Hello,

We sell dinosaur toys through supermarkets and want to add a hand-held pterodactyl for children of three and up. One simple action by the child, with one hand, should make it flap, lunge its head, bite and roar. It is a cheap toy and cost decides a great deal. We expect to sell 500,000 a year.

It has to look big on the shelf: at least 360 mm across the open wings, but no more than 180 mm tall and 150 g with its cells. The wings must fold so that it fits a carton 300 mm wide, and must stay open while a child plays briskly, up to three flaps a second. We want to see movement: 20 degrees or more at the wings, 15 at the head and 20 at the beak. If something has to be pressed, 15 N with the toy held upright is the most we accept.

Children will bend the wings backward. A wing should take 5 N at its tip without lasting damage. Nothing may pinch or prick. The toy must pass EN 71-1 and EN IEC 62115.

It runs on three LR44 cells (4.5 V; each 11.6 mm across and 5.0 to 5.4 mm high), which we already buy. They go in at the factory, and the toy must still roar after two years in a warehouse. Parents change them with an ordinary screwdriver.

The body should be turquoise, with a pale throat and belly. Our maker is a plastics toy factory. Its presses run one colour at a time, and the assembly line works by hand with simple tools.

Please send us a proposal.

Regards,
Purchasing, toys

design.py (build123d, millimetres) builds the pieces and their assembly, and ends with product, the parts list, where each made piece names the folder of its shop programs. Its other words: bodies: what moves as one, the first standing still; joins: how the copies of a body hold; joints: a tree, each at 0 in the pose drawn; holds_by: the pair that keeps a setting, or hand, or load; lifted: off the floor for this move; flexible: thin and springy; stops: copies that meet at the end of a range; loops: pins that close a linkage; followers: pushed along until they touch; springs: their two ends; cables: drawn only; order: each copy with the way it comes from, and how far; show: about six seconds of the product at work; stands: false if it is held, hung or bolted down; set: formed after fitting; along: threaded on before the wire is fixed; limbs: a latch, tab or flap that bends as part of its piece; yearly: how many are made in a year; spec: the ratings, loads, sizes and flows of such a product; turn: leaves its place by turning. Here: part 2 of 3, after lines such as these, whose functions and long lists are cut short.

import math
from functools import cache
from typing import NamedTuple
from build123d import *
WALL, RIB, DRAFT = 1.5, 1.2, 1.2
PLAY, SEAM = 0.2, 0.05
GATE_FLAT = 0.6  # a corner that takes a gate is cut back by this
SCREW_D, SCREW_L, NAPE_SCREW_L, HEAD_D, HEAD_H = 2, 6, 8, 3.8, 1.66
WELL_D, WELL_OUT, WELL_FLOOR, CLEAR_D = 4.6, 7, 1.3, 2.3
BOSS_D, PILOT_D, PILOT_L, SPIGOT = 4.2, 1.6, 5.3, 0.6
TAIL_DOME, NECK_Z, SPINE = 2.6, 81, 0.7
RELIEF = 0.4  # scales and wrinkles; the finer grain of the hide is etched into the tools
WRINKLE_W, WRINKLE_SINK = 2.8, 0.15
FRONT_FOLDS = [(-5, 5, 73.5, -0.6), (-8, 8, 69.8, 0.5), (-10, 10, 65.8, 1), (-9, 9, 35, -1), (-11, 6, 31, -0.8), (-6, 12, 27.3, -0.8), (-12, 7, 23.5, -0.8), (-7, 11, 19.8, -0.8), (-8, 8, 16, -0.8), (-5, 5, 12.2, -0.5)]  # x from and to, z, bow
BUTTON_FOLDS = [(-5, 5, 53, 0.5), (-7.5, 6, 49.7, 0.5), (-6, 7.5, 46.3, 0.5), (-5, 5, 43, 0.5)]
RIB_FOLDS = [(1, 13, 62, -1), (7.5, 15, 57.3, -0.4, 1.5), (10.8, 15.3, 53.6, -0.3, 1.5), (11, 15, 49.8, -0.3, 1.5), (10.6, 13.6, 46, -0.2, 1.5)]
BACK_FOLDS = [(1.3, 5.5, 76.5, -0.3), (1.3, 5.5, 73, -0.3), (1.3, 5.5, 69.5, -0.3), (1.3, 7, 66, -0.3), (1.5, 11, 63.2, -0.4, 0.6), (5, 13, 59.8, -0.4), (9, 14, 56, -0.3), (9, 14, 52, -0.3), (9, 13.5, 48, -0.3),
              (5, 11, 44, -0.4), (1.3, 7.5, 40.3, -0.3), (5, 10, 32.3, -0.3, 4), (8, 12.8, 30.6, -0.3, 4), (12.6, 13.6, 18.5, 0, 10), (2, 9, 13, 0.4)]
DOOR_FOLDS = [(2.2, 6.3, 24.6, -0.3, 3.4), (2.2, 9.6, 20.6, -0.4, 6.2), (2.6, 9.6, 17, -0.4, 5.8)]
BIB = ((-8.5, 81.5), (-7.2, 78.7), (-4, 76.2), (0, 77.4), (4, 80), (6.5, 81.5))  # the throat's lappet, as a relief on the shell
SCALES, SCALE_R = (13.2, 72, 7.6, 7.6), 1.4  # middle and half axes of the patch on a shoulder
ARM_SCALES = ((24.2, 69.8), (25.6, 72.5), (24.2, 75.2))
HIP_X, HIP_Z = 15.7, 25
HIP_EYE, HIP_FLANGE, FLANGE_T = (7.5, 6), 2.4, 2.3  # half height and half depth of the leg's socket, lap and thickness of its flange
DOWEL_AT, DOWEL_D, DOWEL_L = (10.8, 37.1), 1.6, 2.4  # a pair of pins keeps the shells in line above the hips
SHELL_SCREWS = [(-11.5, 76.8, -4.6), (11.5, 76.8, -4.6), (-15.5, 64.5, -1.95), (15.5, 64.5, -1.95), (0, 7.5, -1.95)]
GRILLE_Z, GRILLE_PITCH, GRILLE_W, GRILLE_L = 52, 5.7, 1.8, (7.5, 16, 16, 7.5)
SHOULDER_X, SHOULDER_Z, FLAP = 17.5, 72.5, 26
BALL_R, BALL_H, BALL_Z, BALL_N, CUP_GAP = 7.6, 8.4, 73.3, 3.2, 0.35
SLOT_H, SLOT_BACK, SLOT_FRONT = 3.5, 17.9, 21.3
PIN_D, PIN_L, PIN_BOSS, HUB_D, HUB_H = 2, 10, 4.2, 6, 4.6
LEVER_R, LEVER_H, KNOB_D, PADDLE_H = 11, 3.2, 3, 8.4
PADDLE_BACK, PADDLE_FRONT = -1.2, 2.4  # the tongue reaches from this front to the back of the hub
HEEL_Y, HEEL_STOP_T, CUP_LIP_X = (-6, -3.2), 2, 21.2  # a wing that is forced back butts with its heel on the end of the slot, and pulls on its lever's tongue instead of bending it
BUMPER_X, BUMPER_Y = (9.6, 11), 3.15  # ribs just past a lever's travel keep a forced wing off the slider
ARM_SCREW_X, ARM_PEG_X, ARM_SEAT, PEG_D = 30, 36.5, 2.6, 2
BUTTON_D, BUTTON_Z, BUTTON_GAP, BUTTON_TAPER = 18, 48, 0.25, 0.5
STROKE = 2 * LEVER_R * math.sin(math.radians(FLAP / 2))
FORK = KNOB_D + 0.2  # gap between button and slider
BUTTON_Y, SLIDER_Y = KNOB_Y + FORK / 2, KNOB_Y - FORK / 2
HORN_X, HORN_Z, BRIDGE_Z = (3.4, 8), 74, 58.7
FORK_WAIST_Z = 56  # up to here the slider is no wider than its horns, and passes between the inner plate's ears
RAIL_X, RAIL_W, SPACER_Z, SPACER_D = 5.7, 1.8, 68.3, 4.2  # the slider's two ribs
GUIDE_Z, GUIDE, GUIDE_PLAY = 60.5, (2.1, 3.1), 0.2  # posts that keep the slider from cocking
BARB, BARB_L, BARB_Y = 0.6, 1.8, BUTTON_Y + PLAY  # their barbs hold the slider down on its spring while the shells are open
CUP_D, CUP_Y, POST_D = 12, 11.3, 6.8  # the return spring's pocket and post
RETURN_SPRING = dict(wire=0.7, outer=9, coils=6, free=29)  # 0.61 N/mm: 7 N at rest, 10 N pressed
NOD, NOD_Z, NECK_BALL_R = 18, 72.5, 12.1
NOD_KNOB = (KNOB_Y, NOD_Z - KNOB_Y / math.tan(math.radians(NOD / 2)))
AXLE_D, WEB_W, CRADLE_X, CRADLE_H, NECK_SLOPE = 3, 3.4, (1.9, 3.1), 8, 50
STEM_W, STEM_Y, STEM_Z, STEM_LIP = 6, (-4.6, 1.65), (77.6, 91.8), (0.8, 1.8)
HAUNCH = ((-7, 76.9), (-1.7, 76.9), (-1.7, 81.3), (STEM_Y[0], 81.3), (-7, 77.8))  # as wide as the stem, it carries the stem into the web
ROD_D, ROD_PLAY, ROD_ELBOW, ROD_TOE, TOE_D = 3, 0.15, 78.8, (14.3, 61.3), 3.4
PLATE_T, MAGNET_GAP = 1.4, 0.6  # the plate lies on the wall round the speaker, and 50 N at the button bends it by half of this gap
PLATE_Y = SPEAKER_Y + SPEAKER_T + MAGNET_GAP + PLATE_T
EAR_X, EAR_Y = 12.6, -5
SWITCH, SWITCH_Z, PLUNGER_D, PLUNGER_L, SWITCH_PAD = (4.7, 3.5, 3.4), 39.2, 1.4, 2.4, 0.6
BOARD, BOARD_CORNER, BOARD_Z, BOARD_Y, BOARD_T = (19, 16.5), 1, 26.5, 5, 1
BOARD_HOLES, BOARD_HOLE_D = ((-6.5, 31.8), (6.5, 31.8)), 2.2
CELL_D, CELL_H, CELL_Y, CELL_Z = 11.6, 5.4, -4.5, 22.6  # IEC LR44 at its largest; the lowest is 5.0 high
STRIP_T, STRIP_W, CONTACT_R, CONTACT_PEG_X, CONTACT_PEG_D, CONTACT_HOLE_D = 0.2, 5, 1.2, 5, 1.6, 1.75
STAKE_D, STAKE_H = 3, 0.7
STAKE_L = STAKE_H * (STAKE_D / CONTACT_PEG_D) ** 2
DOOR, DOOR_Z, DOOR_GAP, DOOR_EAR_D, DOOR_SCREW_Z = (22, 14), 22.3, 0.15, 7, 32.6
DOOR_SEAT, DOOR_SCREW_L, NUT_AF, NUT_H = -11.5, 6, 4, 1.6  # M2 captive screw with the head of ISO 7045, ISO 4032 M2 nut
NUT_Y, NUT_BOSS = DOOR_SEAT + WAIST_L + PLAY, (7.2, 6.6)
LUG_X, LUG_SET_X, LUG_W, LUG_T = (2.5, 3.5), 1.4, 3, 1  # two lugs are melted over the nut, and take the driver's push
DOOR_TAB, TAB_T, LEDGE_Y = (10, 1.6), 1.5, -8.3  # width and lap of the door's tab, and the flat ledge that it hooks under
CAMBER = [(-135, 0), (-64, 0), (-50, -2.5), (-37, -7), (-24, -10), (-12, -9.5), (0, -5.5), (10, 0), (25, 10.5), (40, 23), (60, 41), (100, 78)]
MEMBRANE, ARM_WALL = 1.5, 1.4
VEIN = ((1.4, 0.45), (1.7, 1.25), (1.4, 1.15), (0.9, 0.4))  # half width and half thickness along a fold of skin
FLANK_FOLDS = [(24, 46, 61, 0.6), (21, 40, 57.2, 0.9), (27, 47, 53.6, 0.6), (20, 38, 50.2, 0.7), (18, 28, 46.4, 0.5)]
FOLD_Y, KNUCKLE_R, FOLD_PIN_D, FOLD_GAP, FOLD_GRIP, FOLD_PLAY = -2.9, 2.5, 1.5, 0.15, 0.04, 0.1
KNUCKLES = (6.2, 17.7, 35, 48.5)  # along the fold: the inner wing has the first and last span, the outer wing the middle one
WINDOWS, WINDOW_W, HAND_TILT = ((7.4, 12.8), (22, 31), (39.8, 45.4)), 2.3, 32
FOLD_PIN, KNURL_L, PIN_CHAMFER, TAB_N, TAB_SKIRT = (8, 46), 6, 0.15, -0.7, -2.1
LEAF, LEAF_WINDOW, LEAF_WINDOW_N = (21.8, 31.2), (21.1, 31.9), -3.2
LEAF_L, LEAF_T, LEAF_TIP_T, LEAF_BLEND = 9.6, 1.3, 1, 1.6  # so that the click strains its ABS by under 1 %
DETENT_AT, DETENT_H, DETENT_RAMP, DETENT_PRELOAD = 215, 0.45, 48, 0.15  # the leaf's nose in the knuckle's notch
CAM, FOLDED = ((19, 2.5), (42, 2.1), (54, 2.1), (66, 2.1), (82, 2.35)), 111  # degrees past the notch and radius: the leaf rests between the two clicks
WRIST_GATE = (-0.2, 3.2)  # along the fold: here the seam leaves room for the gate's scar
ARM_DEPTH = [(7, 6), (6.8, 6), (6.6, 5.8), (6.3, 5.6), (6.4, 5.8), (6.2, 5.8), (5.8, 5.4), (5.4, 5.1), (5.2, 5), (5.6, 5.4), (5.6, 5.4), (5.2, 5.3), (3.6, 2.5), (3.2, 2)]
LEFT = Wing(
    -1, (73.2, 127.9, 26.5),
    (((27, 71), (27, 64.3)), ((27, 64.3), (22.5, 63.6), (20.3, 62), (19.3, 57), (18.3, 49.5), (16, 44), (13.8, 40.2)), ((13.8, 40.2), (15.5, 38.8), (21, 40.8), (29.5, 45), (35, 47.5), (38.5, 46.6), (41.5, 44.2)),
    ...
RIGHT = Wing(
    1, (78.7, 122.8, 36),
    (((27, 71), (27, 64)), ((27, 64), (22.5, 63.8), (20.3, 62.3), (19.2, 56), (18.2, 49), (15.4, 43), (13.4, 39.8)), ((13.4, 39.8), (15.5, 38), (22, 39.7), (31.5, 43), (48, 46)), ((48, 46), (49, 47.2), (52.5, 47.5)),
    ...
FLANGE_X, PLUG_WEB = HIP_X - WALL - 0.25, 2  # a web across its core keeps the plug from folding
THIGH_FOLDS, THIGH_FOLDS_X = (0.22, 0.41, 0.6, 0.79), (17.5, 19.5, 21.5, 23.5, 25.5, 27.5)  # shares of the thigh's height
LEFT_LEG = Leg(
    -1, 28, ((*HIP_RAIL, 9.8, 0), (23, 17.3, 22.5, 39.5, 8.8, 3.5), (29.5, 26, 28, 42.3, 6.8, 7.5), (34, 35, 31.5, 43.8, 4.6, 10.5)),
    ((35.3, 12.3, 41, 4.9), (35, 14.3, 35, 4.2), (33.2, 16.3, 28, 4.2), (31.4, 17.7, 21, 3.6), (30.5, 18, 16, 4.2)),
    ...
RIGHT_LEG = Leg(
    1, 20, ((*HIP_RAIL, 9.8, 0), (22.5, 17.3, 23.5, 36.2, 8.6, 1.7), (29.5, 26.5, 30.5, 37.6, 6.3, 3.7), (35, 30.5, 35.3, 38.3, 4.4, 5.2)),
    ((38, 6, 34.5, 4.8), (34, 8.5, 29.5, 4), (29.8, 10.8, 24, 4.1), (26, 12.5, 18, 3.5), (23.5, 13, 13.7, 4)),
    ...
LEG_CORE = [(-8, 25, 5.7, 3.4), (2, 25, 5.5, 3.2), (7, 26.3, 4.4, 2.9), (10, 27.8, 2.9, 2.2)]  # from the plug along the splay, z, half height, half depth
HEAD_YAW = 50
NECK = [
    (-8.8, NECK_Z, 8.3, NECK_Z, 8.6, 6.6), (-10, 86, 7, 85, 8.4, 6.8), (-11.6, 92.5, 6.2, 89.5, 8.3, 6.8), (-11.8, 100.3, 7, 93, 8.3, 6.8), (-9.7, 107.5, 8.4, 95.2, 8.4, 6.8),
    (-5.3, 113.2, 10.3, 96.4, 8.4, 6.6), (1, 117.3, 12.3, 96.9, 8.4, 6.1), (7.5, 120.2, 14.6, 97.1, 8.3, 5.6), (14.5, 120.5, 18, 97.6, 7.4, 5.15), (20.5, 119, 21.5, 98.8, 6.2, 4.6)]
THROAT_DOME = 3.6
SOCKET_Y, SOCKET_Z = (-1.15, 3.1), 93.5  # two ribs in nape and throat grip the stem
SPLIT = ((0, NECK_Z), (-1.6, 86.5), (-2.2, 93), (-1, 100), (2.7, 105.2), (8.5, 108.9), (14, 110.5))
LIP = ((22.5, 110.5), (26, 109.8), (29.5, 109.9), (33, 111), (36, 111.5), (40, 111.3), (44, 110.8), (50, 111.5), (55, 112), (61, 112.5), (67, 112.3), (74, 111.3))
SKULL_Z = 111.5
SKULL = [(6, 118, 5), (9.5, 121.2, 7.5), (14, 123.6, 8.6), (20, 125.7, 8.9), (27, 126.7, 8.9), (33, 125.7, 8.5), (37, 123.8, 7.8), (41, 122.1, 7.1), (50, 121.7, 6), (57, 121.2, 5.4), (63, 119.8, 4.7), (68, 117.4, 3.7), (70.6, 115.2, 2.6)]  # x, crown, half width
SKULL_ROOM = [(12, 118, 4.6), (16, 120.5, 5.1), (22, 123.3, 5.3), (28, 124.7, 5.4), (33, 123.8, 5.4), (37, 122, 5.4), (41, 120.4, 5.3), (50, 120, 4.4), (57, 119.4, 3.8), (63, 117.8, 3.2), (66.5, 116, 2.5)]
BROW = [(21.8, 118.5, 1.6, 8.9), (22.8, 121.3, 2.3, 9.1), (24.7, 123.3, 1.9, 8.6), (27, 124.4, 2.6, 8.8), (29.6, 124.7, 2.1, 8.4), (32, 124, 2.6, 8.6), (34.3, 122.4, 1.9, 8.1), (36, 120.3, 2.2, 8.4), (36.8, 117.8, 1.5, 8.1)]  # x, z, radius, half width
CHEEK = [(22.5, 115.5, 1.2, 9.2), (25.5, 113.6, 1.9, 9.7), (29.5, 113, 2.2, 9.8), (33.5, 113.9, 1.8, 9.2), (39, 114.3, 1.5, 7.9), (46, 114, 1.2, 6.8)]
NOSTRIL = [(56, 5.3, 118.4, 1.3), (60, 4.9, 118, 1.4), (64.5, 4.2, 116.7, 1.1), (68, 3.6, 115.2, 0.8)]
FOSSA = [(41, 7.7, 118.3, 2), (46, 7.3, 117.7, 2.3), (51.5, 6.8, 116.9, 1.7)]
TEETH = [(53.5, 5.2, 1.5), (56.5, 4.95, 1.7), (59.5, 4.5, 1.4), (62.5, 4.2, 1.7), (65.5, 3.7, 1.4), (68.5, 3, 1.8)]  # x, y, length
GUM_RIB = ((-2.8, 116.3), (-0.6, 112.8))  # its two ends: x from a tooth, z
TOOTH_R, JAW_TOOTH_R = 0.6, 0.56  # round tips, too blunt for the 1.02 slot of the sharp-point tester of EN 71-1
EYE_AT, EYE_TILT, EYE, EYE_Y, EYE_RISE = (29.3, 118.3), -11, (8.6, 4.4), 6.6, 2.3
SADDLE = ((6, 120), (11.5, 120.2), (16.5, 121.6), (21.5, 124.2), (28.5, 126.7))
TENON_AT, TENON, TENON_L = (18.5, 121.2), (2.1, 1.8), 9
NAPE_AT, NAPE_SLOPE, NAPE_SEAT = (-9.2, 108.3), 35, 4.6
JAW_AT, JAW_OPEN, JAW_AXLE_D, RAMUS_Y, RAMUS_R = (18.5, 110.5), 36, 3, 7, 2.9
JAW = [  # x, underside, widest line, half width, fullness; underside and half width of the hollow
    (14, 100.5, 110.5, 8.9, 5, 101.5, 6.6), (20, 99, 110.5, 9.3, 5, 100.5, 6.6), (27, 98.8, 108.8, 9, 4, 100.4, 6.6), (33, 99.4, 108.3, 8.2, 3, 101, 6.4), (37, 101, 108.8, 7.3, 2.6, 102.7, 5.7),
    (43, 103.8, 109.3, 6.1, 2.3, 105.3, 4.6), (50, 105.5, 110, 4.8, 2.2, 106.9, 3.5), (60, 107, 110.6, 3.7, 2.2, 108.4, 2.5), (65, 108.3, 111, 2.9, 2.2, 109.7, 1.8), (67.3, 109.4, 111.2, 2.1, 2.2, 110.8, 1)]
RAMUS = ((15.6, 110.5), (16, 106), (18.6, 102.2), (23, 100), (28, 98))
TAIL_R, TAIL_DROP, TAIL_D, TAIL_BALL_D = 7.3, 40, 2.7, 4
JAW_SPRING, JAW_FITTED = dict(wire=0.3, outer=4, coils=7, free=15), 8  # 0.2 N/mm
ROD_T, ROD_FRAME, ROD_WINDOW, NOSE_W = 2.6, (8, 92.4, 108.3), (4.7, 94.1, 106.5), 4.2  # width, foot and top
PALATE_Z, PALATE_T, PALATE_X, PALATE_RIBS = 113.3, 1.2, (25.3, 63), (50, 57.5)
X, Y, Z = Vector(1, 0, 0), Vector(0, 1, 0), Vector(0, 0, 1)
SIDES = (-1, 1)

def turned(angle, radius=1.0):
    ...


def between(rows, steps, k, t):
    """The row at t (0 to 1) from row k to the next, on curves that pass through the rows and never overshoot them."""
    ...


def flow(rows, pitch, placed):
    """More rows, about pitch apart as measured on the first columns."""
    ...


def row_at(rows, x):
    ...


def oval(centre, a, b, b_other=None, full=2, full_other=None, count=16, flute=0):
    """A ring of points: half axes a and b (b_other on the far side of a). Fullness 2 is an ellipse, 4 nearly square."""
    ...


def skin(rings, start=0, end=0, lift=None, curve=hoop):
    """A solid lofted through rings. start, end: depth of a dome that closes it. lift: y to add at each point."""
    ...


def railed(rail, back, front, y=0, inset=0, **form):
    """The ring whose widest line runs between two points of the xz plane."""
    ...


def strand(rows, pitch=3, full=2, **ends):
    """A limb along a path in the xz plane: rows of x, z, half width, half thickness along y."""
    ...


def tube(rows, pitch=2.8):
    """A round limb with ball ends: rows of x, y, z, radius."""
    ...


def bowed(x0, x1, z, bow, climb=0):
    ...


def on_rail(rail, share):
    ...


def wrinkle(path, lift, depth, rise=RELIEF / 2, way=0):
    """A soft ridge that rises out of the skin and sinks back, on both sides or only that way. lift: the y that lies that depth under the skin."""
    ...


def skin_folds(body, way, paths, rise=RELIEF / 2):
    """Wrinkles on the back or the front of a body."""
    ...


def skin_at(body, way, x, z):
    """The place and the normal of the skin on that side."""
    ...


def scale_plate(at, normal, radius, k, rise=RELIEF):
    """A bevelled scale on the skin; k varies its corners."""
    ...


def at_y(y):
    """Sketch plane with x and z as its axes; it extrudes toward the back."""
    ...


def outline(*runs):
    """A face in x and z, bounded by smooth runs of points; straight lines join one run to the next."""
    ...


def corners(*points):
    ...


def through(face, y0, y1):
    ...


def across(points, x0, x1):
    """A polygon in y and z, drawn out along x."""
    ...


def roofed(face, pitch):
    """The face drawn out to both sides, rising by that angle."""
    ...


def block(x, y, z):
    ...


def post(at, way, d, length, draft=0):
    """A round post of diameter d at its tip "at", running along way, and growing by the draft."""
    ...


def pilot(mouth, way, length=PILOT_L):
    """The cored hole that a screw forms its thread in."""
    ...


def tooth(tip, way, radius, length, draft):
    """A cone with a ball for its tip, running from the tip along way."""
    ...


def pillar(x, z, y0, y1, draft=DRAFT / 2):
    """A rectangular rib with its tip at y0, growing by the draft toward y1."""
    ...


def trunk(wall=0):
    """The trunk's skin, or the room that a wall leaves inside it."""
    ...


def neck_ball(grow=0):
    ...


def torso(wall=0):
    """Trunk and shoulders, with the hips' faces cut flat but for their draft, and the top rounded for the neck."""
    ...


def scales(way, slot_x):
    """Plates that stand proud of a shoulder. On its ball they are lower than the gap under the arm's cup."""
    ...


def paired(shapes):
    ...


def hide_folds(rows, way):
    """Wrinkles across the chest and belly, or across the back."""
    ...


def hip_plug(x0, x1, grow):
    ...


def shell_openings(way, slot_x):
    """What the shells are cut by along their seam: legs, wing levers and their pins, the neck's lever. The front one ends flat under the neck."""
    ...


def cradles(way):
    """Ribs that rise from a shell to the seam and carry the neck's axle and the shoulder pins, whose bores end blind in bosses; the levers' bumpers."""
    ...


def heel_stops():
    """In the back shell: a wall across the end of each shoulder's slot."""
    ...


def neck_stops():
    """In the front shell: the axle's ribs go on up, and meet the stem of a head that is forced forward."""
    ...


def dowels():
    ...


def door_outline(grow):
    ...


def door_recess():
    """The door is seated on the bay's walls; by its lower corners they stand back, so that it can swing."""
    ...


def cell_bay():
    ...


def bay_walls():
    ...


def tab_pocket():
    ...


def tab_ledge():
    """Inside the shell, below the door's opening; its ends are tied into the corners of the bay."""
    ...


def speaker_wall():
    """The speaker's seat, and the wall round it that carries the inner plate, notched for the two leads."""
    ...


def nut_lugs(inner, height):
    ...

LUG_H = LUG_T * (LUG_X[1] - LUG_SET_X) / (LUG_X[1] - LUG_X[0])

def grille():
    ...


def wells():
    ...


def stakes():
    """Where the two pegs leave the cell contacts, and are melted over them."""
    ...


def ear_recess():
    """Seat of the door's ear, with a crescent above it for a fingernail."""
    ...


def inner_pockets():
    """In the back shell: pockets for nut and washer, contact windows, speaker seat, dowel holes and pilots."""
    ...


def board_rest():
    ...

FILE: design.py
@cache
def back_shell_body():
    """All but the board's rest, the two pegs and the nut's lugs."""
    back_scales, folds, (boss_w, boss_h) = scales(-1, SLOT_BACK), hide_folds(BACK_FOLDS, -1), NUT_BOSS
    with BuildPart() as screw_wells:
        add(wells())
        add([post((x, seat - 1, z), Y, CLEAR_D, 4) for x, z, seat in SHELL_SCREWS])
        add([post((x, seat + WELL_FLOOR, z), Y, BOSS_D + PLAY, 4, DRAFT) for x, z, seat in SHELL_SCREWS])
    lever_ways = [block((s * 8, s * 14), (-BUMPER_Y, 0), (SHOULDER_Z - SLOT_H / 2, SHOULDER_Z + SLOT_H / 2)) for s in SIDES]  # past the wells
    openings, pockets = [*shell_openings(-1, SLOT_BACK), *lever_ways, screw_wells.part, *grille(), door_recess()], [cell_bay(), ear_recess(), inner_pockets()]
    with BuildPart() as room:  # the inside, less all that stands in it
        add(torso(WALL))
        add(cradles(-1) + heel_stops(), mode=Mode.SUBTRACT)
        add([post((x, seat + WELL_FLOOR + SPIGOT, z), -Y, WELL_OUT, 14, DRAFT) for x, z, seat in SHELL_SCREWS], mode=Mode.SUBTRACT)
        add(bay_walls() - tab_pocket(), mode=Mode.SUBTRACT)
        add(tab_ledge(), mode=Mode.SUBTRACT)
        add(pillar((-4.9, 4.9), (28.5, 38.6), DOOR_SEAT + 2 * RIB, -16), mode=Mode.SUBTRACT)
        add(pillar((-boss_w / 2, boss_w / 2), (DOOR_SCREW_Z - boss_h / 2, DOOR_SCREW_Z + boss_h / 2), NUT_Y + NUT_H, -12), mode=Mode.SUBTRACT)
        add(speaker_wall(), mode=Mode.SUBTRACT)
        add([post(at + Y * PLAY, -Y, DOWEL_D + 2 * RIB, 12, DRAFT) for at in dowels()], mode=Mode.SUBTRACT)
        add([post((s * EAR_X, EAR_Y, GRILLE_Z), -Y, BOSS_D, 10, DRAFT) for s in SIDES], mode=Mode.SUBTRACT)
        add([post((x, BOARD_Y, z), -Y, BOSS_D, 20, DRAFT) for x, z in BOARD_HOLES], mode=Mode.SUBTRACT)
    with BuildPart() as part:
        add(torso())
        split(bisect_by=Plane.XZ, keep=Keep.TOP)
        add([bay_walls() & block((-20, 20), (-1, 10), (0, 40)), *(post((x, BOARD_Y, z), -Y, BOSS_D, 20, DRAFT) & block((-20, 20), (-1, 10), (0, 40)) for x, z in BOARD_HOLES)])
        add(back_scales + paired(folds))
        add(room.part, mode=Mode.SUBTRACT)
        add(openings, mode=Mode.SUBTRACT)
        add(pockets, mode=Mode.SUBTRACT)
    return part.part


@cache
def back_shell_blank():
    """As moulded: its two pegs and the nut's lugs still stand straight."""
    with BuildPart() as part:
        add(back_shell_body())
        add([board_rest(), *nut_lugs(LUG_X[0], LUG_H), *(post(at + Y * STAKE_L, -Y, CONTACT_PEG_D, STAKE_L + 1) for at in stakes())])
    return part.part


def make_back_shell():
    with BuildPart() as part:
        add(back_shell_body())
        add([board_rest(), *nut_lugs(LUG_SET_X, LUG_T), *(post(at, Y, STAKE_D, STAKE_H) + post(at, -Y, CONTACT_PEG_D, 1) for at in stakes())])
    return part.part


@cache
def make_front_shell():
    bosses, front_scales = [post((x, seat + WELL_FLOOR, z), Y, BOSS_D, 24, DRAFT) for x, z, seat in SHELL_SCREWS], scales(1, SLOT_FRONT)
    bib = through(outline(BIB), 3, 15) & Pos(0, 1.5 * RELIEF, RELIEF / 2) * trunk() & neck_ball(-SEAM)
    ledge = ROD_TOE[1] - TOE_D / 2 - SEAM
    with BuildPart() as room:  # the inside, less all that stands in it
        add(torso(WALL))
        add(cradles(1) + neck_stops(), mode=Mode.SUBTRACT)
        add(bosses + [post(at - Y * PLAY, Y, DOWEL_D + 2 * RIB, 12, DRAFT) for at in dowels()], mode=Mode.SUBTRACT)
        add(pillar((-STEM_W / 2, STEM_W / 2), (ledge - WALL, ledge), 9, 21), mode=Mode.SUBTRACT)
        add(post((0, BUTTON_Y + WALL, BUTTON_Z), Y, BUTTON_D + 2 * BUTTON_GAP + 2 * RIB + BUTTON_TAPER, 16, DRAFT), mode=Mode.SUBTRACT)
    with BuildPart() as part:
        add(torso())
        split(bisect_by=Plane.XZ, keep=Keep.BOTTOM)
        add(bib)
        add(front_scales + hide_folds(FRONT_FOLDS, 1) + paired(hide_folds(RIB_FOLDS, 1)))
        add(room.part, mode=Mode.SUBTRACT)
        add([post((x, seat + WELL_FLOOR, z), Y, BOSS_D - 0.1, 0.3 - seat - WELL_FLOOR, DRAFT) for x, z, seat in SHELL_SCREWS]
            + [post(at - Y * DOWEL_L, Y, DOWEL_D - 0.1, DOWEL_L + 0.3, DRAFT) for at in dowels()])
        sleeve = post((0, BUTTON_Y, BUTTON_Z), Y, BUTTON_D + 2 * BUTTON_GAP + BUTTON_TAPER, 17, -DRAFT)
        add([*shell_openings(1, SLOT_FRONT), sleeve, *(pilot((x, seat + WELL_FLOOR, z), Y) for x, z, seat in SHELL_SCREWS)], mode=Mode.SUBTRACT)
    return part.part


@cache
def make_battery_door():
    low, tab_y = DOOR_Z - DOOR[1] / 2, LEDGE_Y + SEAM
    tip, front = low - DOOR_GAP - DOOR_TAB[1], tab_y + TAB_T
    with BuildPart() as room:
        add(trunk(WALL))
        add(post((0, DOOR_SEAT + RIB, DOOR_SCREW_Z), -Y, DOOR_EAR_D - 0.2, 5), mode=Mode.SUBTRACT)
        add(pillar((-7.5, 7.5), (CELL_Z - RIB / 2, CELL_Z + RIB / 2), CELL_Y - CELL_D / 2 - PLAY, -15), mode=Mode.SUBTRACT)  # rib on the cells
    with BuildPart() as part:
        add(through(door_outline(0), -16, -3))
        add(trunk(), mode=Mode.INTERSECT)
        add(paired(hide_folds(DOOR_FOLDS, -1)))
        add(room.part, mode=Mode.SUBTRACT)
        with BuildSketch(Plane.YZ):  # the tab hooks under the shell's ledge
            Polygon((-11.5, low + 1.8), (-11, low + 0.01), (tab_y, low - 0.02), (tab_y, tip + 0.3), (tab_y + 0.3, tip), (front, tip), (front, low + 0.2), (tab_y + 0.15, low + 1.7), align=None)
        extrude(amount=DOOR_TAB[0] / 2, both=True)
        add([post((0, DOOR_SEAT, DOOR_SCREW_Z), -Y, WELL_D, 4, DRAFT), post((0, -13, DOOR_SCREW_Z), Y, SCREW_D + PLAY, 4)], mode=Mode.SUBTRACT)
    return part.part


# Drive

def fork_plate():
    """Outline that button and slider share: a bridge for the neck's lever and two horns for the wing levers."""
    (inner, outer), top = HORN_X, GUIDE_Z + GUIDE[1]
    half = [(6, BUTTON_Z), (outer, GRILLE_Z), (outer, FORK_WAIST_Z), (outer + 1, FORK_WAIST_Z + 1), (outer + 1, top), (outer, top + 1), (outer, HORN_Z), (inner, HORN_Z), (inner, top + 1), (inner - 1, top), (inner - 1, BRIDGE_Z)]
    return corners(*half, *((-x, z) for x, z in half[::-1]))


def spacers():
    return [(s * RAIL_X, SPACER_Z) for s in SIDES]


def guides(y0, y1, grow=0, inward=0, outward=0):
    w, h = GUIDE[0] / 2 + grow, GUIDE[1] / 2 + grow
    return [pillar((s * (RAIL_X - w - inward), s * (RAIL_X + w + outward)), (GUIDE_Z - h, GUIDE_Z + h), y0, y1) for s in SIDES]


def slider_guides(y0, y1, wall=0):
    """The slider's slots leave the posts room to bend inward while their barbs pass."""
    return guides(y0, y1, GUIDE_PLAY + wall, inward=BARB - GUIDE_PLAY)


def under_barbs():
    """Notches in the inner plate, through which the tool forms the barbs' undersides."""
    return [pillar((s * (RAIL_X + GUIDE[0] / 2), s * 12), (GUIDE_Z - GUIDE[1] / 2 - PLAY, 66), BARB_Y, -12) for s in SIDES]


@cache
def make_button():
    bore = post((0, 0, BUTTON_Z), Y, BUTTON_D - 2 * WALL + BUTTON_TAPER + 0.2, 22, -DRAFT) & trunk(WALL)
    seat = Vector(0, CUP_Y + RIB, BUTTON_Z)
    bore -= post(seat, Y, POST_D + 1, 9, DRAFT) - post(seat, Y, POST_D - 1, 9, -DRAFT)  # this ring leads the thumb straight into the spring
    with BuildPart() as part:
        add(post((0, BUTTON_Y + 1, BUTTON_Z), Y, BUTTON_D + BUTTON_TAPER, 17, -DRAFT))
        add(trunk(), mode=Mode.INTERSECT)
        add(hide_folds(BUTTON_FOLDS, 1))
        # Flange, fork plate and the pad that presses the switch
        add([through(fork_plate(), BUTTON_Y, BUTTON_Y + WALL), post((0, BUTTON_Y, BUTTON_Z), Y, BUTTON_D + 3, WALL)])
        add(pillar((-1.5, 1.5), (SWITCH_Z - 1, SWITCH_Z + 1), BUTTON_Y - SWITCH_PAD, BUTTON_Y + 0.1))
        add([bore, *guides(BUTTON_Y + 2, BUTTON_Y - 1, 1.5 * GUIDE_PLAY, BARB - GUIDE_PLAY, BARB)], mode=Mode.SUBTRACT)
        with BuildSketch(at_y(BUTTON_Y)):
            with Locations(spacers()):
                Circle(CLEAR_D / 2)
        extrude(amount=-WALL, mode=Mode.SUBTRACT)
    return part.part


@cache
def make_slider():
    back = SLIDER_Y - WALL
    with BuildPart() as part:
        add([through(fork_plate(), back, SLIDER_Y), post((0, back, BUTTON_Z), Y, CUP_D + 0.6, WALL)])
        with BuildSketch(at_y(SLIDER_Y)):
            with Locations((0, BUTTON_Z)):
                Circle(CUP_D / 2 + 0.2)
        extrude(amount=SLIDER_Y - CUP_Y - RIB, taper=DRAFT)
        with BuildSketch(at_y(SLIDER_Y)):
            with Locations(spacers()):
                Circle(SPACER_D / 2)
        extrude(amount=-FORK, taper=DRAFT)
        add([pillar((s * RAIL_X - RAIL_W / 2, s * RAIL_X + RAIL_W / 2), (BUTTON_Z + 1, SPACER_Z), BUTTON_Y, SLIDER_Y) for s in SIDES])
        add(slider_guides(BUTTON_Y, SLIDER_Y, RIB))
        add(slider_guides(BUTTON_Y + 0.1, back - 1), mode=Mode.SUBTRACT)
        add(post((0, CUP_Y, BUTTON_Z), -Y, RETURN_SPRING["outer"] + 0.7, 14, DRAFT), mode=Mode.SUBTRACT)
        add([pilot((x, BUTTON_Y, z), -Y) for x, z in spacers()], mode=Mode.SUBTRACT)
    return part.part


@cache
def make_inner_plate():
    back, stop = PLATE_Y - PLATE_T, CUP_Y - STROKE
    with BuildPart() as part:
        with BuildSketch(at_y(PLATE_Y)):
            with Locations((0, 53)):
                RectangleRounded(20.4, 21, 4)
            with Locations((0, 40.3)):
                RectangleRounded(7.6, 7, 1)
        extrude(amount=PLATE_T)
        for s in SIDES:
            add(pillar((s * 8.9, s * 10.1), (GRILLE_Z - 2.8, GRILLE_Z + 2.8), EAR_Y + 0.1, PLATE_Y - 0.1, DRAFT))
            add(block((s * 8.9, s * (EAR_X + 2.3)), (EAR_Y, EAR_Y + WELL_FLOOR), (GRILLE_Z - 2.8, GRILLE_Z + 2.8)))
            add(post((s * EAR_X, back, GRILLE_Z), Y, CLEAR_D, 6), mode=Mode.SUBTRACT)
            add(pillar((s * (SWITCH[0] / 2 - 0.02), s * 3.6), (37.8, 41), PLATE_Y + 2.4, PLATE_Y - 0.1, 0))
        add(pillar((-3.6, 3.6), (SWITCH_Z + SWITCH[2] / 2, 41.4), PLATE_Y + 0.8, PLATE_Y - 0.1, 0))
        add(guides(BARB_Y + BARB_L, PLATE_Y - 0.1, outward=BARB))
        add(under_barbs(), mode=Mode.SUBTRACT)
        with BuildSketch(Plane.XY.offset(GUIDE_Z)):  # the barbs' lead-in
            x = RAIL_X + GUIDE[0] / 2
            Polygon((x + BARB + 0.1, BARB_Y + 0.1), (x + 2, BARB_Y + BARB_L + 0.2), (x - 0.2, BARB_Y + BARB_L + 0.2), align=None)
            mirror(about=Plane.YZ)
        extrude(amount=GUIDE[1], both=True, mode=Mode.SUBTRACT)
        add(post((0, stop, BUTTON_Z), -Y, POST_D, stop - PLATE_Y, DRAFT))  # the stroke ends on it, in line with the thumb
        add(post((0, stop - RIB, BUTTON_Z), -Y, POST_D - 2 * RIB, 16, DRAFT), mode=Mode.SUBTRACT)
    return part.part


@cache
def make_wing_lever():
    """About its pin: the tongue points along x into the arm, the knob lies in the slider's fork. Only the tongue shows."""
    eye, peg = ARM_SCREW_X - SHOULDER_X, ARM_PEG_X - SHOULDER_X
    hub, mouth, end = HUB_D / 2, BALL_R + CUP_GAP, eye - WELL_OUT / 2 - 0.3
    with BuildPart() as part:
        with BuildSketch(Plane.XY.rotated((0, 0, -FLAP / 2))):
            Polygon((0, 0.1 - hub), (0, hub - 0.1), (-7.5, 1.1), (-LEVER_R, 1.1), (-LEVER_R, -1.1), (-7.5, -1.1), align=None)
            with Locations((-LEVER_R, 0)):
                Circle(KNOB_D / 2)
        extrude(amount=LEVER_H / 2, both=True)
        with BuildSketch():
            Polygon((0, -hub), (mouth, -hub), (end, end - mouth - hub), (end, PADDLE_FRONT), (4.5, PADDLE_FRONT), (0, hub - 0.1), align=None)
        extrude(amount=LEVER_H / 2, both=True)
        Cylinder(hub, HUB_H)
        with BuildSketch(at_y(PADDLE_FRONT)):
            with Locations((eye, 0)):
                RectangleRounded(2 * (eye - mouth), PADDLE_H, 2)
            with Locations(((eye + peg) / 2, 0)):
                SlotCenterToCenter(peg - eye, 5.6)
            with Locations((eye, 0)):
                Circle(BOSS_D / 2 + 0.05, mode=Mode.SUBTRACT)
            with Locations((peg, 0)):
                Circle(PEG_D / 2 + 0.05, mode=Mode.SUBTRACT)
        extrude(amount=PADDLE_FRONT - PADDLE_BACK)
        Hole(PIN_D / 2 - 0.03)
    return part.part


def stem(grow=0, top=STEM_Z[1]):
    """What the neck grips, with the lip that hooks over a rib of the throat."""
    w, y = STEM_W / 2 + grow, (STEM_Y[0] - grow, STEM_Y[1] + grow)
    return block((-w, w), y, (STEM_Z[0], top)) + block((-w - STEM_LIP[0], 0), (y[0] + PLAY, y[1] - PLAY), (STEM_Z[1] - STEM_LIP[1] - grow, top - PLAY))


def rod_channel(grow=ROD_PLAY):
    with BuildPart() as part:
        with BuildSketch(Plane.XY.offset(STEM_Z[0])):
            SlotCenterPoint((0, 20), (0, 0), ROD_D + 2 * grow)
        extrude(amount=STEM_Z[1] - STEM_Z[0])
    return part.part


@cache
def make_neck_lever():
    (y, z), channel = NOD_KNOB, rod_channel()
    with BuildPart() as part:
        add(stem())
        add(channel, mode=Mode.SUBTRACT)
        with BuildSketch(Plane.YZ):
            Polygon((y - 1.1, z), (y + 1.1, z), (y + 0.9, z + 2.1), (2, NOD_Z + 0.3), (-1.8, STEM_Z[0] + 0.4), HAUNCH[-1], (HAUNCH[0][0], 75.6), (STEM_Y[0], NOD_Z - 1), (y - 1.4, z + 2.1), align=None)
            with Locations(NOD_KNOB):
                Circle(KNOB_D / 2)
        extrude(amount=WEB_W / 2, both=True)
        add(across(HAUNCH, -STEM_W / 2, STEM_W / 2))
        add(post((-CRADLE_X[1], 0, NOD_Z), X, AXLE_D, 2 * CRADLE_X[1]))
        chamfer(part.edges().filter_by(lambda edge: math.isclose(abs(edge.center().X), CRADLE_X[1])), PLAY)  # the horns slide past the axle's ends, and push it back if it stands out
    return part.part


# Wings, drawn for the right side; the left ones are mirrored

def fold_plane(wing):
    """x along the fold's pin, y across it toward the tip, z toward the back."""
    x, z, slope = wing.fold
    return Plane((x, FOLD_Y, z), Vector(*turned(-slope)).rotate(Axis.X, 90), -Y)


def camber(wing, offset=0):
    plane = fold_plane(wing)
    return lambda p: row_at(CAMBER, (p - plane.origin).dot(plane.y_dir))[1] + offset


def sheet(wing, y0, y1):
    """The cambered layer from y0 to y1 in front of the membrane's front face."""
    low, high = ([Vector(-80, n, FOLD_Y - row_at(CAMBER, n)[1] - y) for n in range(-132, 100, 4)] for y in (y0, y1))
    side = Wire([Edge.make_spline(low), Edge.make_line(low[-1], high[-1]), Edge.make_spline(high), Edge.make_line(high[0], low[0])])
    return fold_plane(wing) * Solid.extrude(Face(side), X * 230)


def hand_frame(wing):
    """The outer panel lies about this frame's xz plane: x along the fold's pin, z toward the tip, y forward."""
    return fold_plane(wing).location * Rot(-90 - HAND_TILT, 0, 0)


def on_hand(wing, points):
    """Where points of the sculpt lie in the outer panel's own x and z."""
    middles = [Vector(x, camber(wing, -MEMBRANE / 2)(Vector(x, 0, z)), z) for x, z in points]
    return [(p.X, p.Z) for p in ((hand_frame(wing).inverse() * Pos(m)).position for m in middles)]


HAND_CAMBER = [tuple(Vector(n, row_at(CAMBER, n)[1] - MEMBRANE / 2 - FOLD_Y).rotate(Axis.Z, -HAND_TILT))[:2] for n in range(-12, 100, 4)]


def hand_lift(p):
    return row_at(HAND_CAMBER, p.Z)[1]


def veins(paths, lift, slim=1.0):
    return [strand([(*p, w, h * slim) for p, (w, h) in zip(path, VEIN)], 2.5, start=0, end=0, lift=lift) for path in paths]


def wrinkles(paths, lift, depth, lines):
    """Staggered ridges that fan out between each two veins, on both faces of a membrane."""
    def spot(a, b, share, t):
        k = min(int(3 * t), 2)
        return [p + (q - p) * share for p, q in zip(*(between(path, (1, 1, 1), k, 3 * t - k) for path in (a, b)))]

    return [wrinkle([spot(a, b, (line + 1) / (lines + 1), start + 0.08 * (line % 2) + 0.06 * step) for step in range(7)], lift, depth)
            for a, b in zip(paths, paths[1:]) for line in range(lines) for start in (0.17, 0.55)]


def pebbles(wing, way):
    a, b, c = (Vector(x, 0, z) for x, z in wing.pebbles)
    spots = [b + (a - b) * (i + 0.3) / 5.6 + (c - b) * (j + 0.3) / 5.6 for i in range(5) for j in range(5 - i)]
    return [scale_plate(p + Y * camber(wing, (way - 1) * MEMBRANE / 2)(p), Y * way, 0.95, k) for k, p in enumerate(spots)]


@cache
def arm(wing, wall=0):
    rows = [(*rail, *depth) for rail, depth in zip(wing.arm, ARM_DEPTH)]
    rows = flow([(16, rows[0][1], 16, *rows[0][3:]), *rows[1:-2]] if wall else rows, 5, 4)
    return skin([railed(row, row[4] - wall, row[5] - wall, inset=wall, full=2.2) for row in rows], end=5.4 - wall if wall else 0, lift=camber(wing))


def arm_hide(wing, way):
    """Scales at the arm's root, and staggered wrinkles across it that leave the screw wells free."""
    paths = [[on_rail(rail, 0.12 + 0.12 * (k % 2) + 0.16 * step) for step in range(5)] for k, rail in enumerate(flow(wing.arm[1:-1], 5.5, 4)[1:-1])]
    wells = [(seat.X, seat.Z) for seat in arm_screws(wing) if way < 0]
    paths = [path for path in paths if all(math.dist(p, well) > (WELL_D + WRINKLE_W) / 2 for p in path for well in wells)]
    return skin_folds(arm(wing), way, paths) + [scale_plate(*skin_at(arm(wing), way, x, z), SCALE_R, k, RELIEF / 2) for k, (x, z) in enumerate(ARM_SCALES)]


def shoulder_cup(gap=CUP_GAP):
    r, h = BALL_R + gap, BALL_H + gap
    half = [Vector(SHOULDER_X + r * c / k, 0, BALL_Z + h * s / k) for c, s in map(turned, range(-75, 76, 15)) for k in [(abs(c) ** BALL_N + abs(s) ** BALL_N) ** (1 / BALL_N)]]
    profile = outline([(p.X, p.Z) for p in half], [(SHOULDER_X, half[-1].Z), (SHOULDER_X, half[0].Z)])
    return Solid.revolve(profile, 360, Axis((SHOULDER_X, 0, 0), Z)).rotate(Axis((SHOULDER_X, 0, 0), Z), 180)


def arm_screws(wing):
    """Where the heads of an arm's two screws are seated."""
    return [Vector(x, camber(wing)(Vector(x, 0, z)) - ARM_SEAT, z) for x, z in ((ARM_SCREW_X, SHOULDER_Z), wing.wrist_screw)]

def knuckle(a0, a1, skirt=-KNUCKLE_R, draft=0):
    """In the fold's frame: a barrel on the pin, with a skirt toward the membrane that begins so far across."""
    with BuildPart() as part:
        with BuildSketch():
            with Locations(((a0 + a1) / 2, (skirt + KNUCKLE_R) / 2)):
                Rectangle(a1 - a0, KNUCKLE_R - skirt)
        extrude(amount=6, taper=-draft)
        add(post((a0, 0, 0), X, 2 * KNUCKLE_R, a1 - a0))
    return part.part


def window(span, depth=7):
    """Open to the back: its steel forms the front half of the pin's bore."""
    return Rot(90, 0, 0) * pillar(span, (-WINDOW_W / 2, WINDOW_W / 2), 0, depth, DRAFT)


def trough(a0, a1, bore):
    """A slot open to the front: here the pin shows, and lies in the back half of its bore."""
    return Rot(90, 0, 0) * pillar((a0, a1), (-bore / 2 - SEAM, bore / 2 + SEAM), FOLD_PLAY, -4, DRAFT)


def on_knuckle(angle, radius, aside=0):
    """Across the fold and toward the back."""
    c, s = turned(angle)
    return radius * c - aside * s, radius * s + aside * c


def ramp(aside, drop=0):
    """A point on the flank of the leaf's nose."""
    return on_knuckle(DETENT_AT, KNUCKLE_R - DETENT_H - drop + abs(aside) * math.tan(math.radians(DETENT_RAMP)), aside)


def on_leaf(depth, up):
    """A point so deep in the leaf, and so far from its nose toward its root."""
    return on_knuckle(DETENT_AT, KNUCKLE_R + FOLD_GAP + depth, -up)


def leaf():
    """In the fold's frame: it leans from the inner wing against the middle knuckle, and its nose lies in a notch."""
    foot = (DETENT_H + DETENT_PRELOAD + FOLD_GAP) / math.tan(math.radians(DETENT_RAMP))
    nose = [ramp(aside, DETENT_PRELOAD) for aside in (-foot, 0, foot)]
    n, z = on_leaf(LEAF_T, LEAF_L)
    blend = [on_leaf(LEAF_T, LEAF_L - LEAF_BLEND), (n - 0.3, z - 0.3), (n - 1.4 * LEAF_BLEND, z + 0.8)]
    return across([on_leaf(0, LEAF_L + 3), *nose, on_leaf(LEAF_TIP_T, -0.4), *blend, on_leaf(LEAF_T, LEAF_L + 3)], *LEAF)


def leaf_window():
    """In the fold's frame: the opening behind the leaf, wider beside the knuckle."""
    n, _ = on_leaf(LEAF_T / 2, LEAF_L)
    return [block(LEAF, (n, 5), (-9, 9)), block(LEAF_WINDOW, (LEAF_WINDOW_N, 5), (-9, 9))]


def detents():
    """In the fold's frame: the notch for the open wing, the relief beyond its crest, and the flat for the folded wing."""
    relief = [on_knuckle(DETENT_AT + angle, r) for angle, r in CAM]
    flat = [on_knuckle(DETENT_AT + FOLDED, r, aside) for r, aside in ((KNUCKLE_R - DETENT_H, 2.5), (4, 2.5), (4, -4))]
    return [across(points, LEAF[0] - 0.4, LEAF[1] + 0.4) for points in ([ramp(-1.2), ramp(0), ramp(1.2)], [*relief, *flat, on_knuckle(DETENT_AT + CAM[0][0], 4)])]


def heel(start=SLOT_BACK + SEAM, y=HEEL_Y):
    """A rib from the arm's screw post into the shoulder's slot."""
    return block((start, ARM_SCREW_X - WELL_D / 2 - 0.5), y, (SHOULDER_Z - LEVER_H / 2, SHOULDER_Z + LEVER_H / 2))


def inner_wing(wing):
    fold, lift, seats = fold_plane(wing), camber(wing, -MEMBRANE / 2), arm_screws(wing)
    peg = Vector(ARM_PEG_X, PADDLE_BACK - SEAM, SHOULDER_Z)
    with BuildPart() as part:
        add(through(outline(*wing.edge), -20, 10))
        add(sheet(wing, -MEMBRANE, 2), mode=Mode.INTERSECT)
        add(arm(wing))
        add(sheet(wing, 0, 20), mode=Mode.SUBTRACT)
        add(arm_hide(wing, -1))
        add(veins(wing.veins, lift))
        add([*pebbles(wing, -1), *pebbles(wing, 1), *wrinkles(wing.veins, lift, MEMBRANE / 2, 3), *(wrinkle(bowed(*row), lift, MEMBRANE / 2) for row in FLANK_FOLDS)])
        posts = [post(seat + Y * (ARM_SEAT + PADDLE_BACK - SEAM), -Y, WELL_OUT, 8, DRAFT) for seat in seats] + [post(peg, -Y, 3.4, 8, DRAFT)]
        add(arm(wing, ARM_WALL).cut(*posts), mode=Mode.SUBTRACT)
        tears = [through(corners(*tear), -20, 10) for tear in wing.tears]
        screw_wells = [post(seat, -Y, WELL_D, 8, DRAFT) for seat in seats] + [post(seat - Y, Y, CLEAR_D, 3) for seat in seats]
        cup = shoulder_cup() - heel(CUP_LIP_X, (-9, HEEL_Y[1]))  # behind the heel the cup is filled to its lip
        # The fold: seam, the gap for the outer wing's tab, the leaf over its window, two knuckles
        a0, a1, a2, a3 = KNUCKLES
        seam = [block((-20, 70), (KNUCKLE_R, 30), (-20, 20)), block((a1, a2), (TAB_N - FOLD_GAP, 5), (-9, 9)), *leaf_window()]
        add([*tears, *screw_wells, cup, *(fold * cut for cut in seam)], mode=Mode.SUBTRACT)
        stud = post(peg, Y, PEG_D, PADDLE_FRONT - PADDLE_BACK)
        knuckles = [(fold * knuckle(a, b, draft=DRAFT / 2)) & sheet(wing, -0.7, 20) for a, b in ((a0, a1), (a2, a3))]
        add([stud, heel(), fold * leaf() & sheet(wing, -MEMBRANE, 20), *knuckles])
        troughs = [trough(*span, FOLD_PIN_D - FOLD_GRIP) for span in ((WINDOWS[0][1], a1), (a2, WINDOWS[2][0]), (WINDOWS[2][1], a3))]
        add([fold * cut for cut in (*map(window, WINDOWS[::2]), *troughs, post((WINDOWS[0][0], 0, 0), X, FOLD_PIN_D - FOLD_GRIP, 45))], mode=Mode.SUBTRACT)
        if wing.side < 0:
            mirror(about=Plane.YZ, mode=Mode.REPLACE)
    return part.part


def arm_cover(wing):
    fold, seats = fold_plane(wing), arm_screws(wing)
    tips = [seat + Y * (ARM_SEAT + PADDLE_BACK - SEAM) for seat in seats]
    with BuildPart() as part:
        add(arm(wing))
        add(sheet(wing, SEAM, 20), mode=Mode.INTERSECT)
        add(arm_hide(wing, 1))
        # Bosses, a collar and a stud that clamp the lever
        posts = [post(seats[0] + Y * (ARM_SEAT + PADDLE_FRONT), Y, 6.4, 8, DRAFT), post((ARM_PEG_X, PADDLE_FRONT + SEAM, SHOULDER_Z), Y, 3, 8, DRAFT), post(tips[1], Y, BOSS_D + 0.2, 10, DRAFT)]
        add(arm(wing, ARM_WALL).cut(*posts), mode=Mode.SUBTRACT)
        add([post(tip, Y, BOSS_D, length) for tip, length in zip(tips, (PADDLE_FRONT - PADDLE_BACK + 0.6, 3))])
        add([pilot(tip, Y) for tip in tips], mode=Mode.SUBTRACT)
        add(shoulder_cup(), mode=Mode.SUBTRACT)
        add([fold * block((-20, 70), (KNUCKLE_R - PLAY, 30), (-20, 20)), fold * block((KNUCKLES[0] - 0.1, 20), (-KNUCKLE_R - 0.1, 5), (-9, 9))], mode=Mode.SUBTRACT)
        if wing.side < 0:
            mirror(about=Plane.YZ, mode=Mode.REPLACE)
    return part.part


def outer_wing(wing):
    fold, hand = fold_plane(wing), hand_frame(wing)
    tilted, a1, a2 = hand * Rot(90, 0, 0), KNUCKLES[1] + FOLD_GAP, KNUCKLES[2] - FOLD_GAP
    bone = [(*on_hand(wing, [row[:2]])[0], *on_hand(wing, [row[2:4]])[0], row[4]) for row in wing.bone]
    spine = [((xa + xb) / 2, (za + zb) / 2) for xa, za, xb, zb, _ in bone[:0:-1]]
    paths = [on_hand(wing, path) for path in wing.outer_veins]
    with BuildPart() as part:
        add(hand * through(outline(*(on_hand(wing, run) for run in wing.trailing), spine), -20, 30))
        add(sheet(wing, -MEMBRANE, 0), mode=Mode.INTERSECT)
        add(hand * skin([railed(row, row[4], row[4]) for row in flow(bone, 8, 4)], end=1.3, lift=hand_lift))
        for finger in wing.fingers:
            add(hand * strand([(*on_hand(wing, [(x, z)])[0], r, min(r, 2.3)) for x, z, r in finger], lift=hand_lift))
        add([hand * vein for vein in veins(paths, hand_lift, 0.8)])
        add([hand * ridge for ridge in wrinkles(paths, hand_lift, 0.8 * MEMBRANE / 2, 2)])
        # The fold: seam, knuckle with its tab and detents, two gussets
        add([fold * block(span, (-30, KNUCKLE_R + gap), (-20, 20)) for span, gap in (((-30, 70), SEAM), (WRIST_GATE, PLAY))], mode=Mode.SUBTRACT)
        add((tilted * knuckle(a1, a2, TAB_SKIRT)) & sheet(wing, -MEMBRANE, 20))
        add([tilted * trough(*span, FOLD_PIN_D + FOLD_PLAY) for span in ((a1, WINDOWS[1][0]), (WINDOWS[1][1], a2))], mode=Mode.SUBTRACT)
        add([fold * cut for cut in detents()], mode=Mode.SUBTRACT)
        for a in (a1 + 0.3, a2 - 0.3 - RIB):
            with BuildSketch(Plane(tilted * Plane.YZ.offset(a).location)):
                Polygon((1.2, 3.2), (1.2, -0.3), (3.6, -0.8), (9.5, 2.5), (9.5, 3.4), align=None)
            extrude(amount=RIB)
        add(tilted * window(WINDOWS[1]), mode=Mode.SUBTRACT)
        add(fold * post((0, 0, 0), X, FOLD_PIN_D + FOLD_PLAY, 45), mode=Mode.SUBTRACT)
        if wing.side < 0:
            mirror(about=Plane.YZ, mode=Mode.REPLACE)
    return part.part


def make_left_inner_wing():
    return inner_wing(LEFT)


def make_right_inner_wing():
    return inner_wing(RIGHT)


def make_left_arm_cover():
    return arm_cover(LEFT)


def make_right_arm_cover():
    return arm_cover(RIGHT)


def make_left_outer_wing():
    return outer_wing(LEFT)


def make_right_outer_wing():
    return outer_wing(RIGHT)


# Legs

def plug_plane(sculpt):
    """In the middle of the plug: x along the splay."""
    return Plane((HIP_X - WALL / 2, 0, HIP_Z), Vector(*turned(sculpt.splay)), Z)


def plug_web(sculpt):
    return plug_plane(sculpt) * (Rot(0, 0, -90) * pillar((-6, 6), (-PLUG_WEB / 2, PLUG_WEB / 2), -8, 14))


def leg_core(sculpt, grow=0):
    plug = plug_plane(sculpt)
    way = plug.x_dir
    return skin([oval(Vector(plug.origin.X, 0, z) + way * s, Z * (high + grow), Z.cross(way) * (deep + grow)) for s, z, high, deep in flow(LEG_CORE, 1.5, 1)], end=1.6 + grow)


def gate_flat(sculpt):
    """On the flange's rear corner, square to the thigh."""
    way = Vector(*turned(sculpt.splay))
    return Plane(Vector(FLANGE_X - FLANGE_T, -HIP_EYE[1] - HIP_FLANGE, HIP_Z) + way * GATE_FLAT, Z, way)


def leg(sculpt):
    thigh = skin([railed(row, row[4], row[4], row[5]) for row in flow(sculpt.thigh, 4, 4)], end=3)
    rails = [row_at(sculpt.thigh, x) for x in THIGH_FOLDS_X]
    with BuildPart() as part:
        add(thigh)
        for way in SIDES:
            add(skin_folds(thigh, way, [[on_rail(rail, share) for rail in rails] for share in THIGH_FOLDS]))
        for rows in (sculpt.shin, sculpt.foot, *sculpt.toes):
            add(tube(rows))
        add([hip_plug(FLANGE_X, HIP_X + 1, -0.1), hip_plug(FLANGE_X - FLANGE_T, FLANGE_X, HIP_FLANGE)])
        add(leg_core(sculpt) - plug_web(sculpt), mode=Mode.SUBTRACT)
        split(bisect_by=gate_flat(sculpt))
        if sculpt.side < 0:
            mirror(about=Plane.YZ, mode=Mode.REPLACE)
    return part.part


def make_left_leg():
    return leg(LEFT_LEG)


def make_right_leg():
    return leg(RIGHT_LEG)


# Head

HEAD = Rot(0, 0, 90 + HEAD_YAW)
NAPE_WAY = Vector(turned(-NAPE_SLOPE)[0], 0, turned(-NAPE_SLOPE)[1])
SKULL_WAY = Y.cross(NAPE_WAY)  # down and back, square to the nape's screw
TOOTH_WAY = SKULL_WAY.rotate(Axis.Y, -11)
NAPE_SCREW = Vector(NAPE_AT[0], 0, NAPE_AT[1]) + NAPE_WAY * NAPE_SEAT
JAW_WAY = Vector(turned(60)[0], 0, turned(60)[1])
JAW_AXIS = Axis((JAW_AT[0], 0, JAW_AT[1]), Y)


def tail_ball(opening):
    x, z = turned(180 + TAIL_DROP - opening, TAIL_R)
    return Vector(JAW_AT[0] + x, 0, JAW_AT[1] + z)


JAW_SPRING_FOOT = tail_ball(JAW_OPEN) - NAPE_WAY * math.sqrt((TAIL_BALL_D / 2) ** 2 - (JAW_SPRING["outer"] / 2 - JAW_SPRING["wire"]) ** 2)
JAW_SPRING_SEAT = JAW_SPRING_FOOT - NAPE_WAY * JAW_FITTED


@cache
def neck(wall=0):
    rows = flow(NECK, 4, 4)
    if not wall:
        return skin([railed(row, row[4], row[4]) for row in rows], end=THROAT_DOME)
    widths = [row[4] + (row[5] - row[4]) * wall / WALL for row in rows]
    rings = [railed(row, w, w, inset=wall) for row, w in zip(rows, widths)]
    foot = railed(rows[0], widths[0], widths[0], inset=1.3 * wall)
    return skin([[p + Z * wall for p in foot], *rings[2:]], end=THROAT_DOME - wall)


def neck_folds(side):
    """Ridges across one side of the nape, each part of the way from nape to throat."""
    paths = [[on_rail(rail, share) for share in (0.07, 0.13, 0.2, 0.27, 0.34 + 0.05 * (k % 2))] for k, rail in enumerate(flow(NECK[1:7], 3.8, 2))]
    return skin_folds(neck(), side, paths, RELIEF)


def throat_folds(side):
    paths = [[on_rail(rail, share) for share in (0.59, 0.66, 0.73, 0.8, 0.87)] for rail in flow(NECK[1:7], 4.3, 4)[:-1]]
    return skin_folds(neck(), side, paths)


def skull(rows, dome, rear=1.5):
    return skin([oval(Vector(x, 0, SKULL_Z), Y * w, Z * (top - SKULL_Z), full=2.3) for x, top, w in flow(rows, 3, 2)], rear, dome)


def gum_ribs(side):
    """Slanted ridges from under the nostril down to the teeth."""
    (back, top), (front, foot) = GUM_RIB
    return skin_folds(skull(SKULL, 1.8), side, [bowed(x + back, x + front, top, 0.2, foot - top)[::2] for x, _, _ in TEETH[1:-1]])


def head_side(drop=0):
    """All that lies above and behind the seam of the neck and the line of the lip."""
    return through(outline([(0, 70)], SPLIT, LIP, [(80, 111.3), (80, 135)], [(-20, 135), (-20, 70)]), -15, 15).moved(Pos(drop, 0, -drop))


def socket_ribs(way):
    """They stand along the draw of the cores, and thicken along way."""
    return [Plane((0, 0, SOCKET_Z), SKULL_WAY, Y).location * pillar((0, 16), (y - RIB / 2, y + RIB / 2), way * 4, -way * 18) for y in SOCKET_Y]


def frame_guides():
    """Two ribs of the nape, on which the rod's frame slides."""
    frame, y = Plane(NAPE_SCREW, SKULL_WAY, Y).location, (ROD_FRAME[0] + ROD_WINDOW[0]) / 4
    return [frame * pillar((-1, 3.5), (s * y - RIB / 2, s * y + RIB / 2), -10, 8) & block((-20, -ROD_T / 2 - ROD_PLAY), (-9, 9), (90, 120)) for s in SIDES]


def axle_slot(way):
    """Half a bearing for the jaw's axle, open along way."""
    with BuildSketch(Plane.XZ) as sketch:
        centre = JAW_AXIS.position + way * 2
        SlotCenterPoint((centre.X, centre.Z), JAW_AT, JAW_AXLE_D + PLAY)
    return through(sketch.sketch.face(), -10, 10)


def ramus_profile(grow=0):
    """Rear and top of the jaw, from its underside round the pivot to the lip."""
    top = [(JAW_AT[0] + x, JAW_AT[1] + z) for x, z in (turned(a, RAMUS_R + grow) for a in (150, 120, 90, 60))]
    return [*((x - grow, z) for x, z in RAMUS[::-1]), *top, (22.3 + grow, 111.2 + grow), (25 + grow, 109.6 + grow)]


def ramus_pockets():
    """Room for the jaw's two sides, shut and wide open; the open jaw stops against it."""
    shut = outline(ramus_profile(0.25), [(31, 100)])
    wide = outline(ramus_profile(0.02), [(31, 106)]).rotate(JAW_AXIS, JAW_OPEN)
    return [through(face, s * (RAMUS_Y - PLAY), s * 12) for s in SIDES for face in (shut, wide)]


def almond(grow=0):
    length, height = EYE[0] / 2 + 1.6 * grow, EYE[1] / 2 + grow
    with BuildSketch() as sketch:
        with BuildLine():
            ThreePointArc((-length, 0), (0, height), (length, 0))
            ThreePointArc((length, 0), (0, -height), (-length, 0))
        make_face()
        fillet(sketch.vertices(), 0.5 + grow)
    return sketch.face()


def eye_plane(side):
    return Plane((EYE_AT[0], side * EYE_Y, EYE_AT[1]), Vector(*turned(EYE_TILT)).rotate(Axis.X, 90), Y * side)


def tenon(grow=0):
    start, up = Vector(TENON_AT[0], 0, TENON_AT[1]), NAPE_WAY.cross(Y)
    return skin([oval(start - NAPE_WAY * s, up * (TENON[0] * k + grow), Y * (TENON[1] * k + grow)) for s, k in flow([(-1, 1), (TENON_L, 0.8)], 1.2, 1)], end=1.2 + grow)


def palate_rib(x):
    foot = Vector(x, 0, PALATE_Z + PALATE_T + SEAM)
    return Plane(foot, NAPE_WAY, Y).location * pillar((-RIB / 2, RIB / 2), (-7, 7), 1, -12, DRAFT) & block((0, 80), (-9, 9), (foot.Z, 130))


def over_saddle(drop=0, draft=0):
    face = Pos(0.6 * drop, 0, -drop) * outline([(-30, 120)], SADDLE, [(34, 129), (34, 155)], [(-30, 155)])
    return roofed(face, -draft) if draft else through(face, -15, 15)


@cache
def make_head():
    with BuildPart() as room:  # the inside, less all that stands in it
        add([neck(WALL), skull(SKULL_ROOM, 2)])
        add(over_saddle(WALL), mode=Mode.SUBTRACT)
        add(socket_ribs(-1) + frame_guides(), mode=Mode.SUBTRACT)
        add(post(NAPE_SCREW + NAPE_WAY * WELL_FLOOR, -NAPE_WAY, WELL_OUT - 0.4, 8, DRAFT), mode=Mode.SUBTRACT)
        add([post(JAW_SPRING_SEAT, -NAPE_WAY, 4.4, 4, DRAFT), post(JAW_SPRING_SEAT + NAPE_WAY * 2.5, -NAPE_WAY, 2.6, 3, DRAFT)], mode=Mode.SUBTRACT)
        add([palate_rib(x) for x in PALATE_RIBS], mode=Mode.SUBTRACT)
    with BuildPart() as part:
        add([neck(), skull(SKULL, 1.8)])
        add(over_saddle(0, DRAFT), mode=Mode.SUBTRACT)
        add(neck_folds(-1) + neck_folds(1) + gum_ribs(-1) + gum_ribs(1))
        add(strand(BROW, 1.5, 3.5))
        add(strand(CHEEK, 2.5, 4))
        add(tenon())
        add(head_side(), mode=Mode.INTERSECT)
        add(room.part, mode=Mode.SUBTRACT)
        add([tooth(Vector(x, s * y, row_at(LIP, x)[1]) + TOOTH_WAY * length, -TOOTH_WAY, TOOTH_R, length + 0.6, 12) for x, y, length in TEETH for s in SIDES])
        for groove in (tube(NOSTRIL), tube(FOSSA)):
            add([groove, groove.mirror(Plane.XZ)], mode=Mode.SUBTRACT)
        add([Solid.extrude(eye_plane(s) * almond(SEAM), Y * 5 * s) for s in SIDES], mode=Mode.SUBTRACT)
        add(ramus_pockets(), mode=Mode.SUBTRACT)
        add([post(NAPE_SCREW, -NAPE_WAY, WELL_D, 8, DRAFT), post(NAPE_SCREW - NAPE_WAY, NAPE_WAY, CLEAR_D, 3)], mode=Mode.SUBTRACT)
        add([HEAD.inverse() * stem(SEAM), neck_ball(PLAY), axle_slot(NAPE_WAY)], mode=Mode.SUBTRACT)
        split(bisect_by=Plane(Vector(NECK[0][0], 0, NECK_Z) - SKULL_WAY * 1.5 * GATE_FLAT, z_dir=-SKULL_WAY))  # for the gate
    return part.part


@cache
def make_throat():
    tip = NAPE_SCREW + NAPE_WAY * WELL_FLOOR
    with BuildPart() as room:  # the inside, less all that stands in it
        add(neck(WALL))
        add([*(rib & block((-9, 12), (-9, 9), (70, STEM_Z[1])) for rib in socket_ribs(1)), post(tip, NAPE_WAY, BOSS_D - 0.1, 22, DRAFT)], mode=Mode.SUBTRACT)
    with BuildPart() as part:
        add(neck())
        add(head_side(SEAM), mode=Mode.SUBTRACT)
        add(throat_folds(-1) + throat_folds(1))
        add(room.part, mode=Mode.SUBTRACT)
        add(post(tip, NAPE_WAY, BOSS_D - 0.2, 8, DRAFT))
        add(pilot(tip, NAPE_WAY, PILOT_L + NAPE_SCREW_L - SCREW_L), mode=Mode.SUBTRACT)
        add(ramus_pockets(), mode=Mode.SUBTRACT)
        add([HEAD.inverse() * stem(SEAM, SOCKET_Z), neck_ball(PLAY), axle_slot(JAW_WAY)], mode=Mode.SUBTRACT)
    return part.part


def jaw_hollow(wall=1.0):
    """The trough of the jaw; wall is the share of its wall that is left."""
    rows = [(x, low + (floor - low) * wall, w + (inner - w) * wall, n) for x, low, _, w, n, floor, inner in flow(JAW, 3, 2)]
    return skin([oval(Vector(x - 1, 0, 114), Y * w, Z * 5, Z * (low - 114), 2, n + 0.6) for x, low, w, n in rows], end=1)


def jaw_notch():
    """The throat passes between the jaw's two sides."""
    with BuildPart() as part:
        with BuildSketch(Plane.XY.offset(JAW_AT[1])) as sketch:
            with Locations((11, 0)):
                SlotOverall(44, 2 * RAMUS_Y)
        extrude(amount=-16, taper=-DRAFT)
        extrude(sketch.sketch, 5)
    return part.part
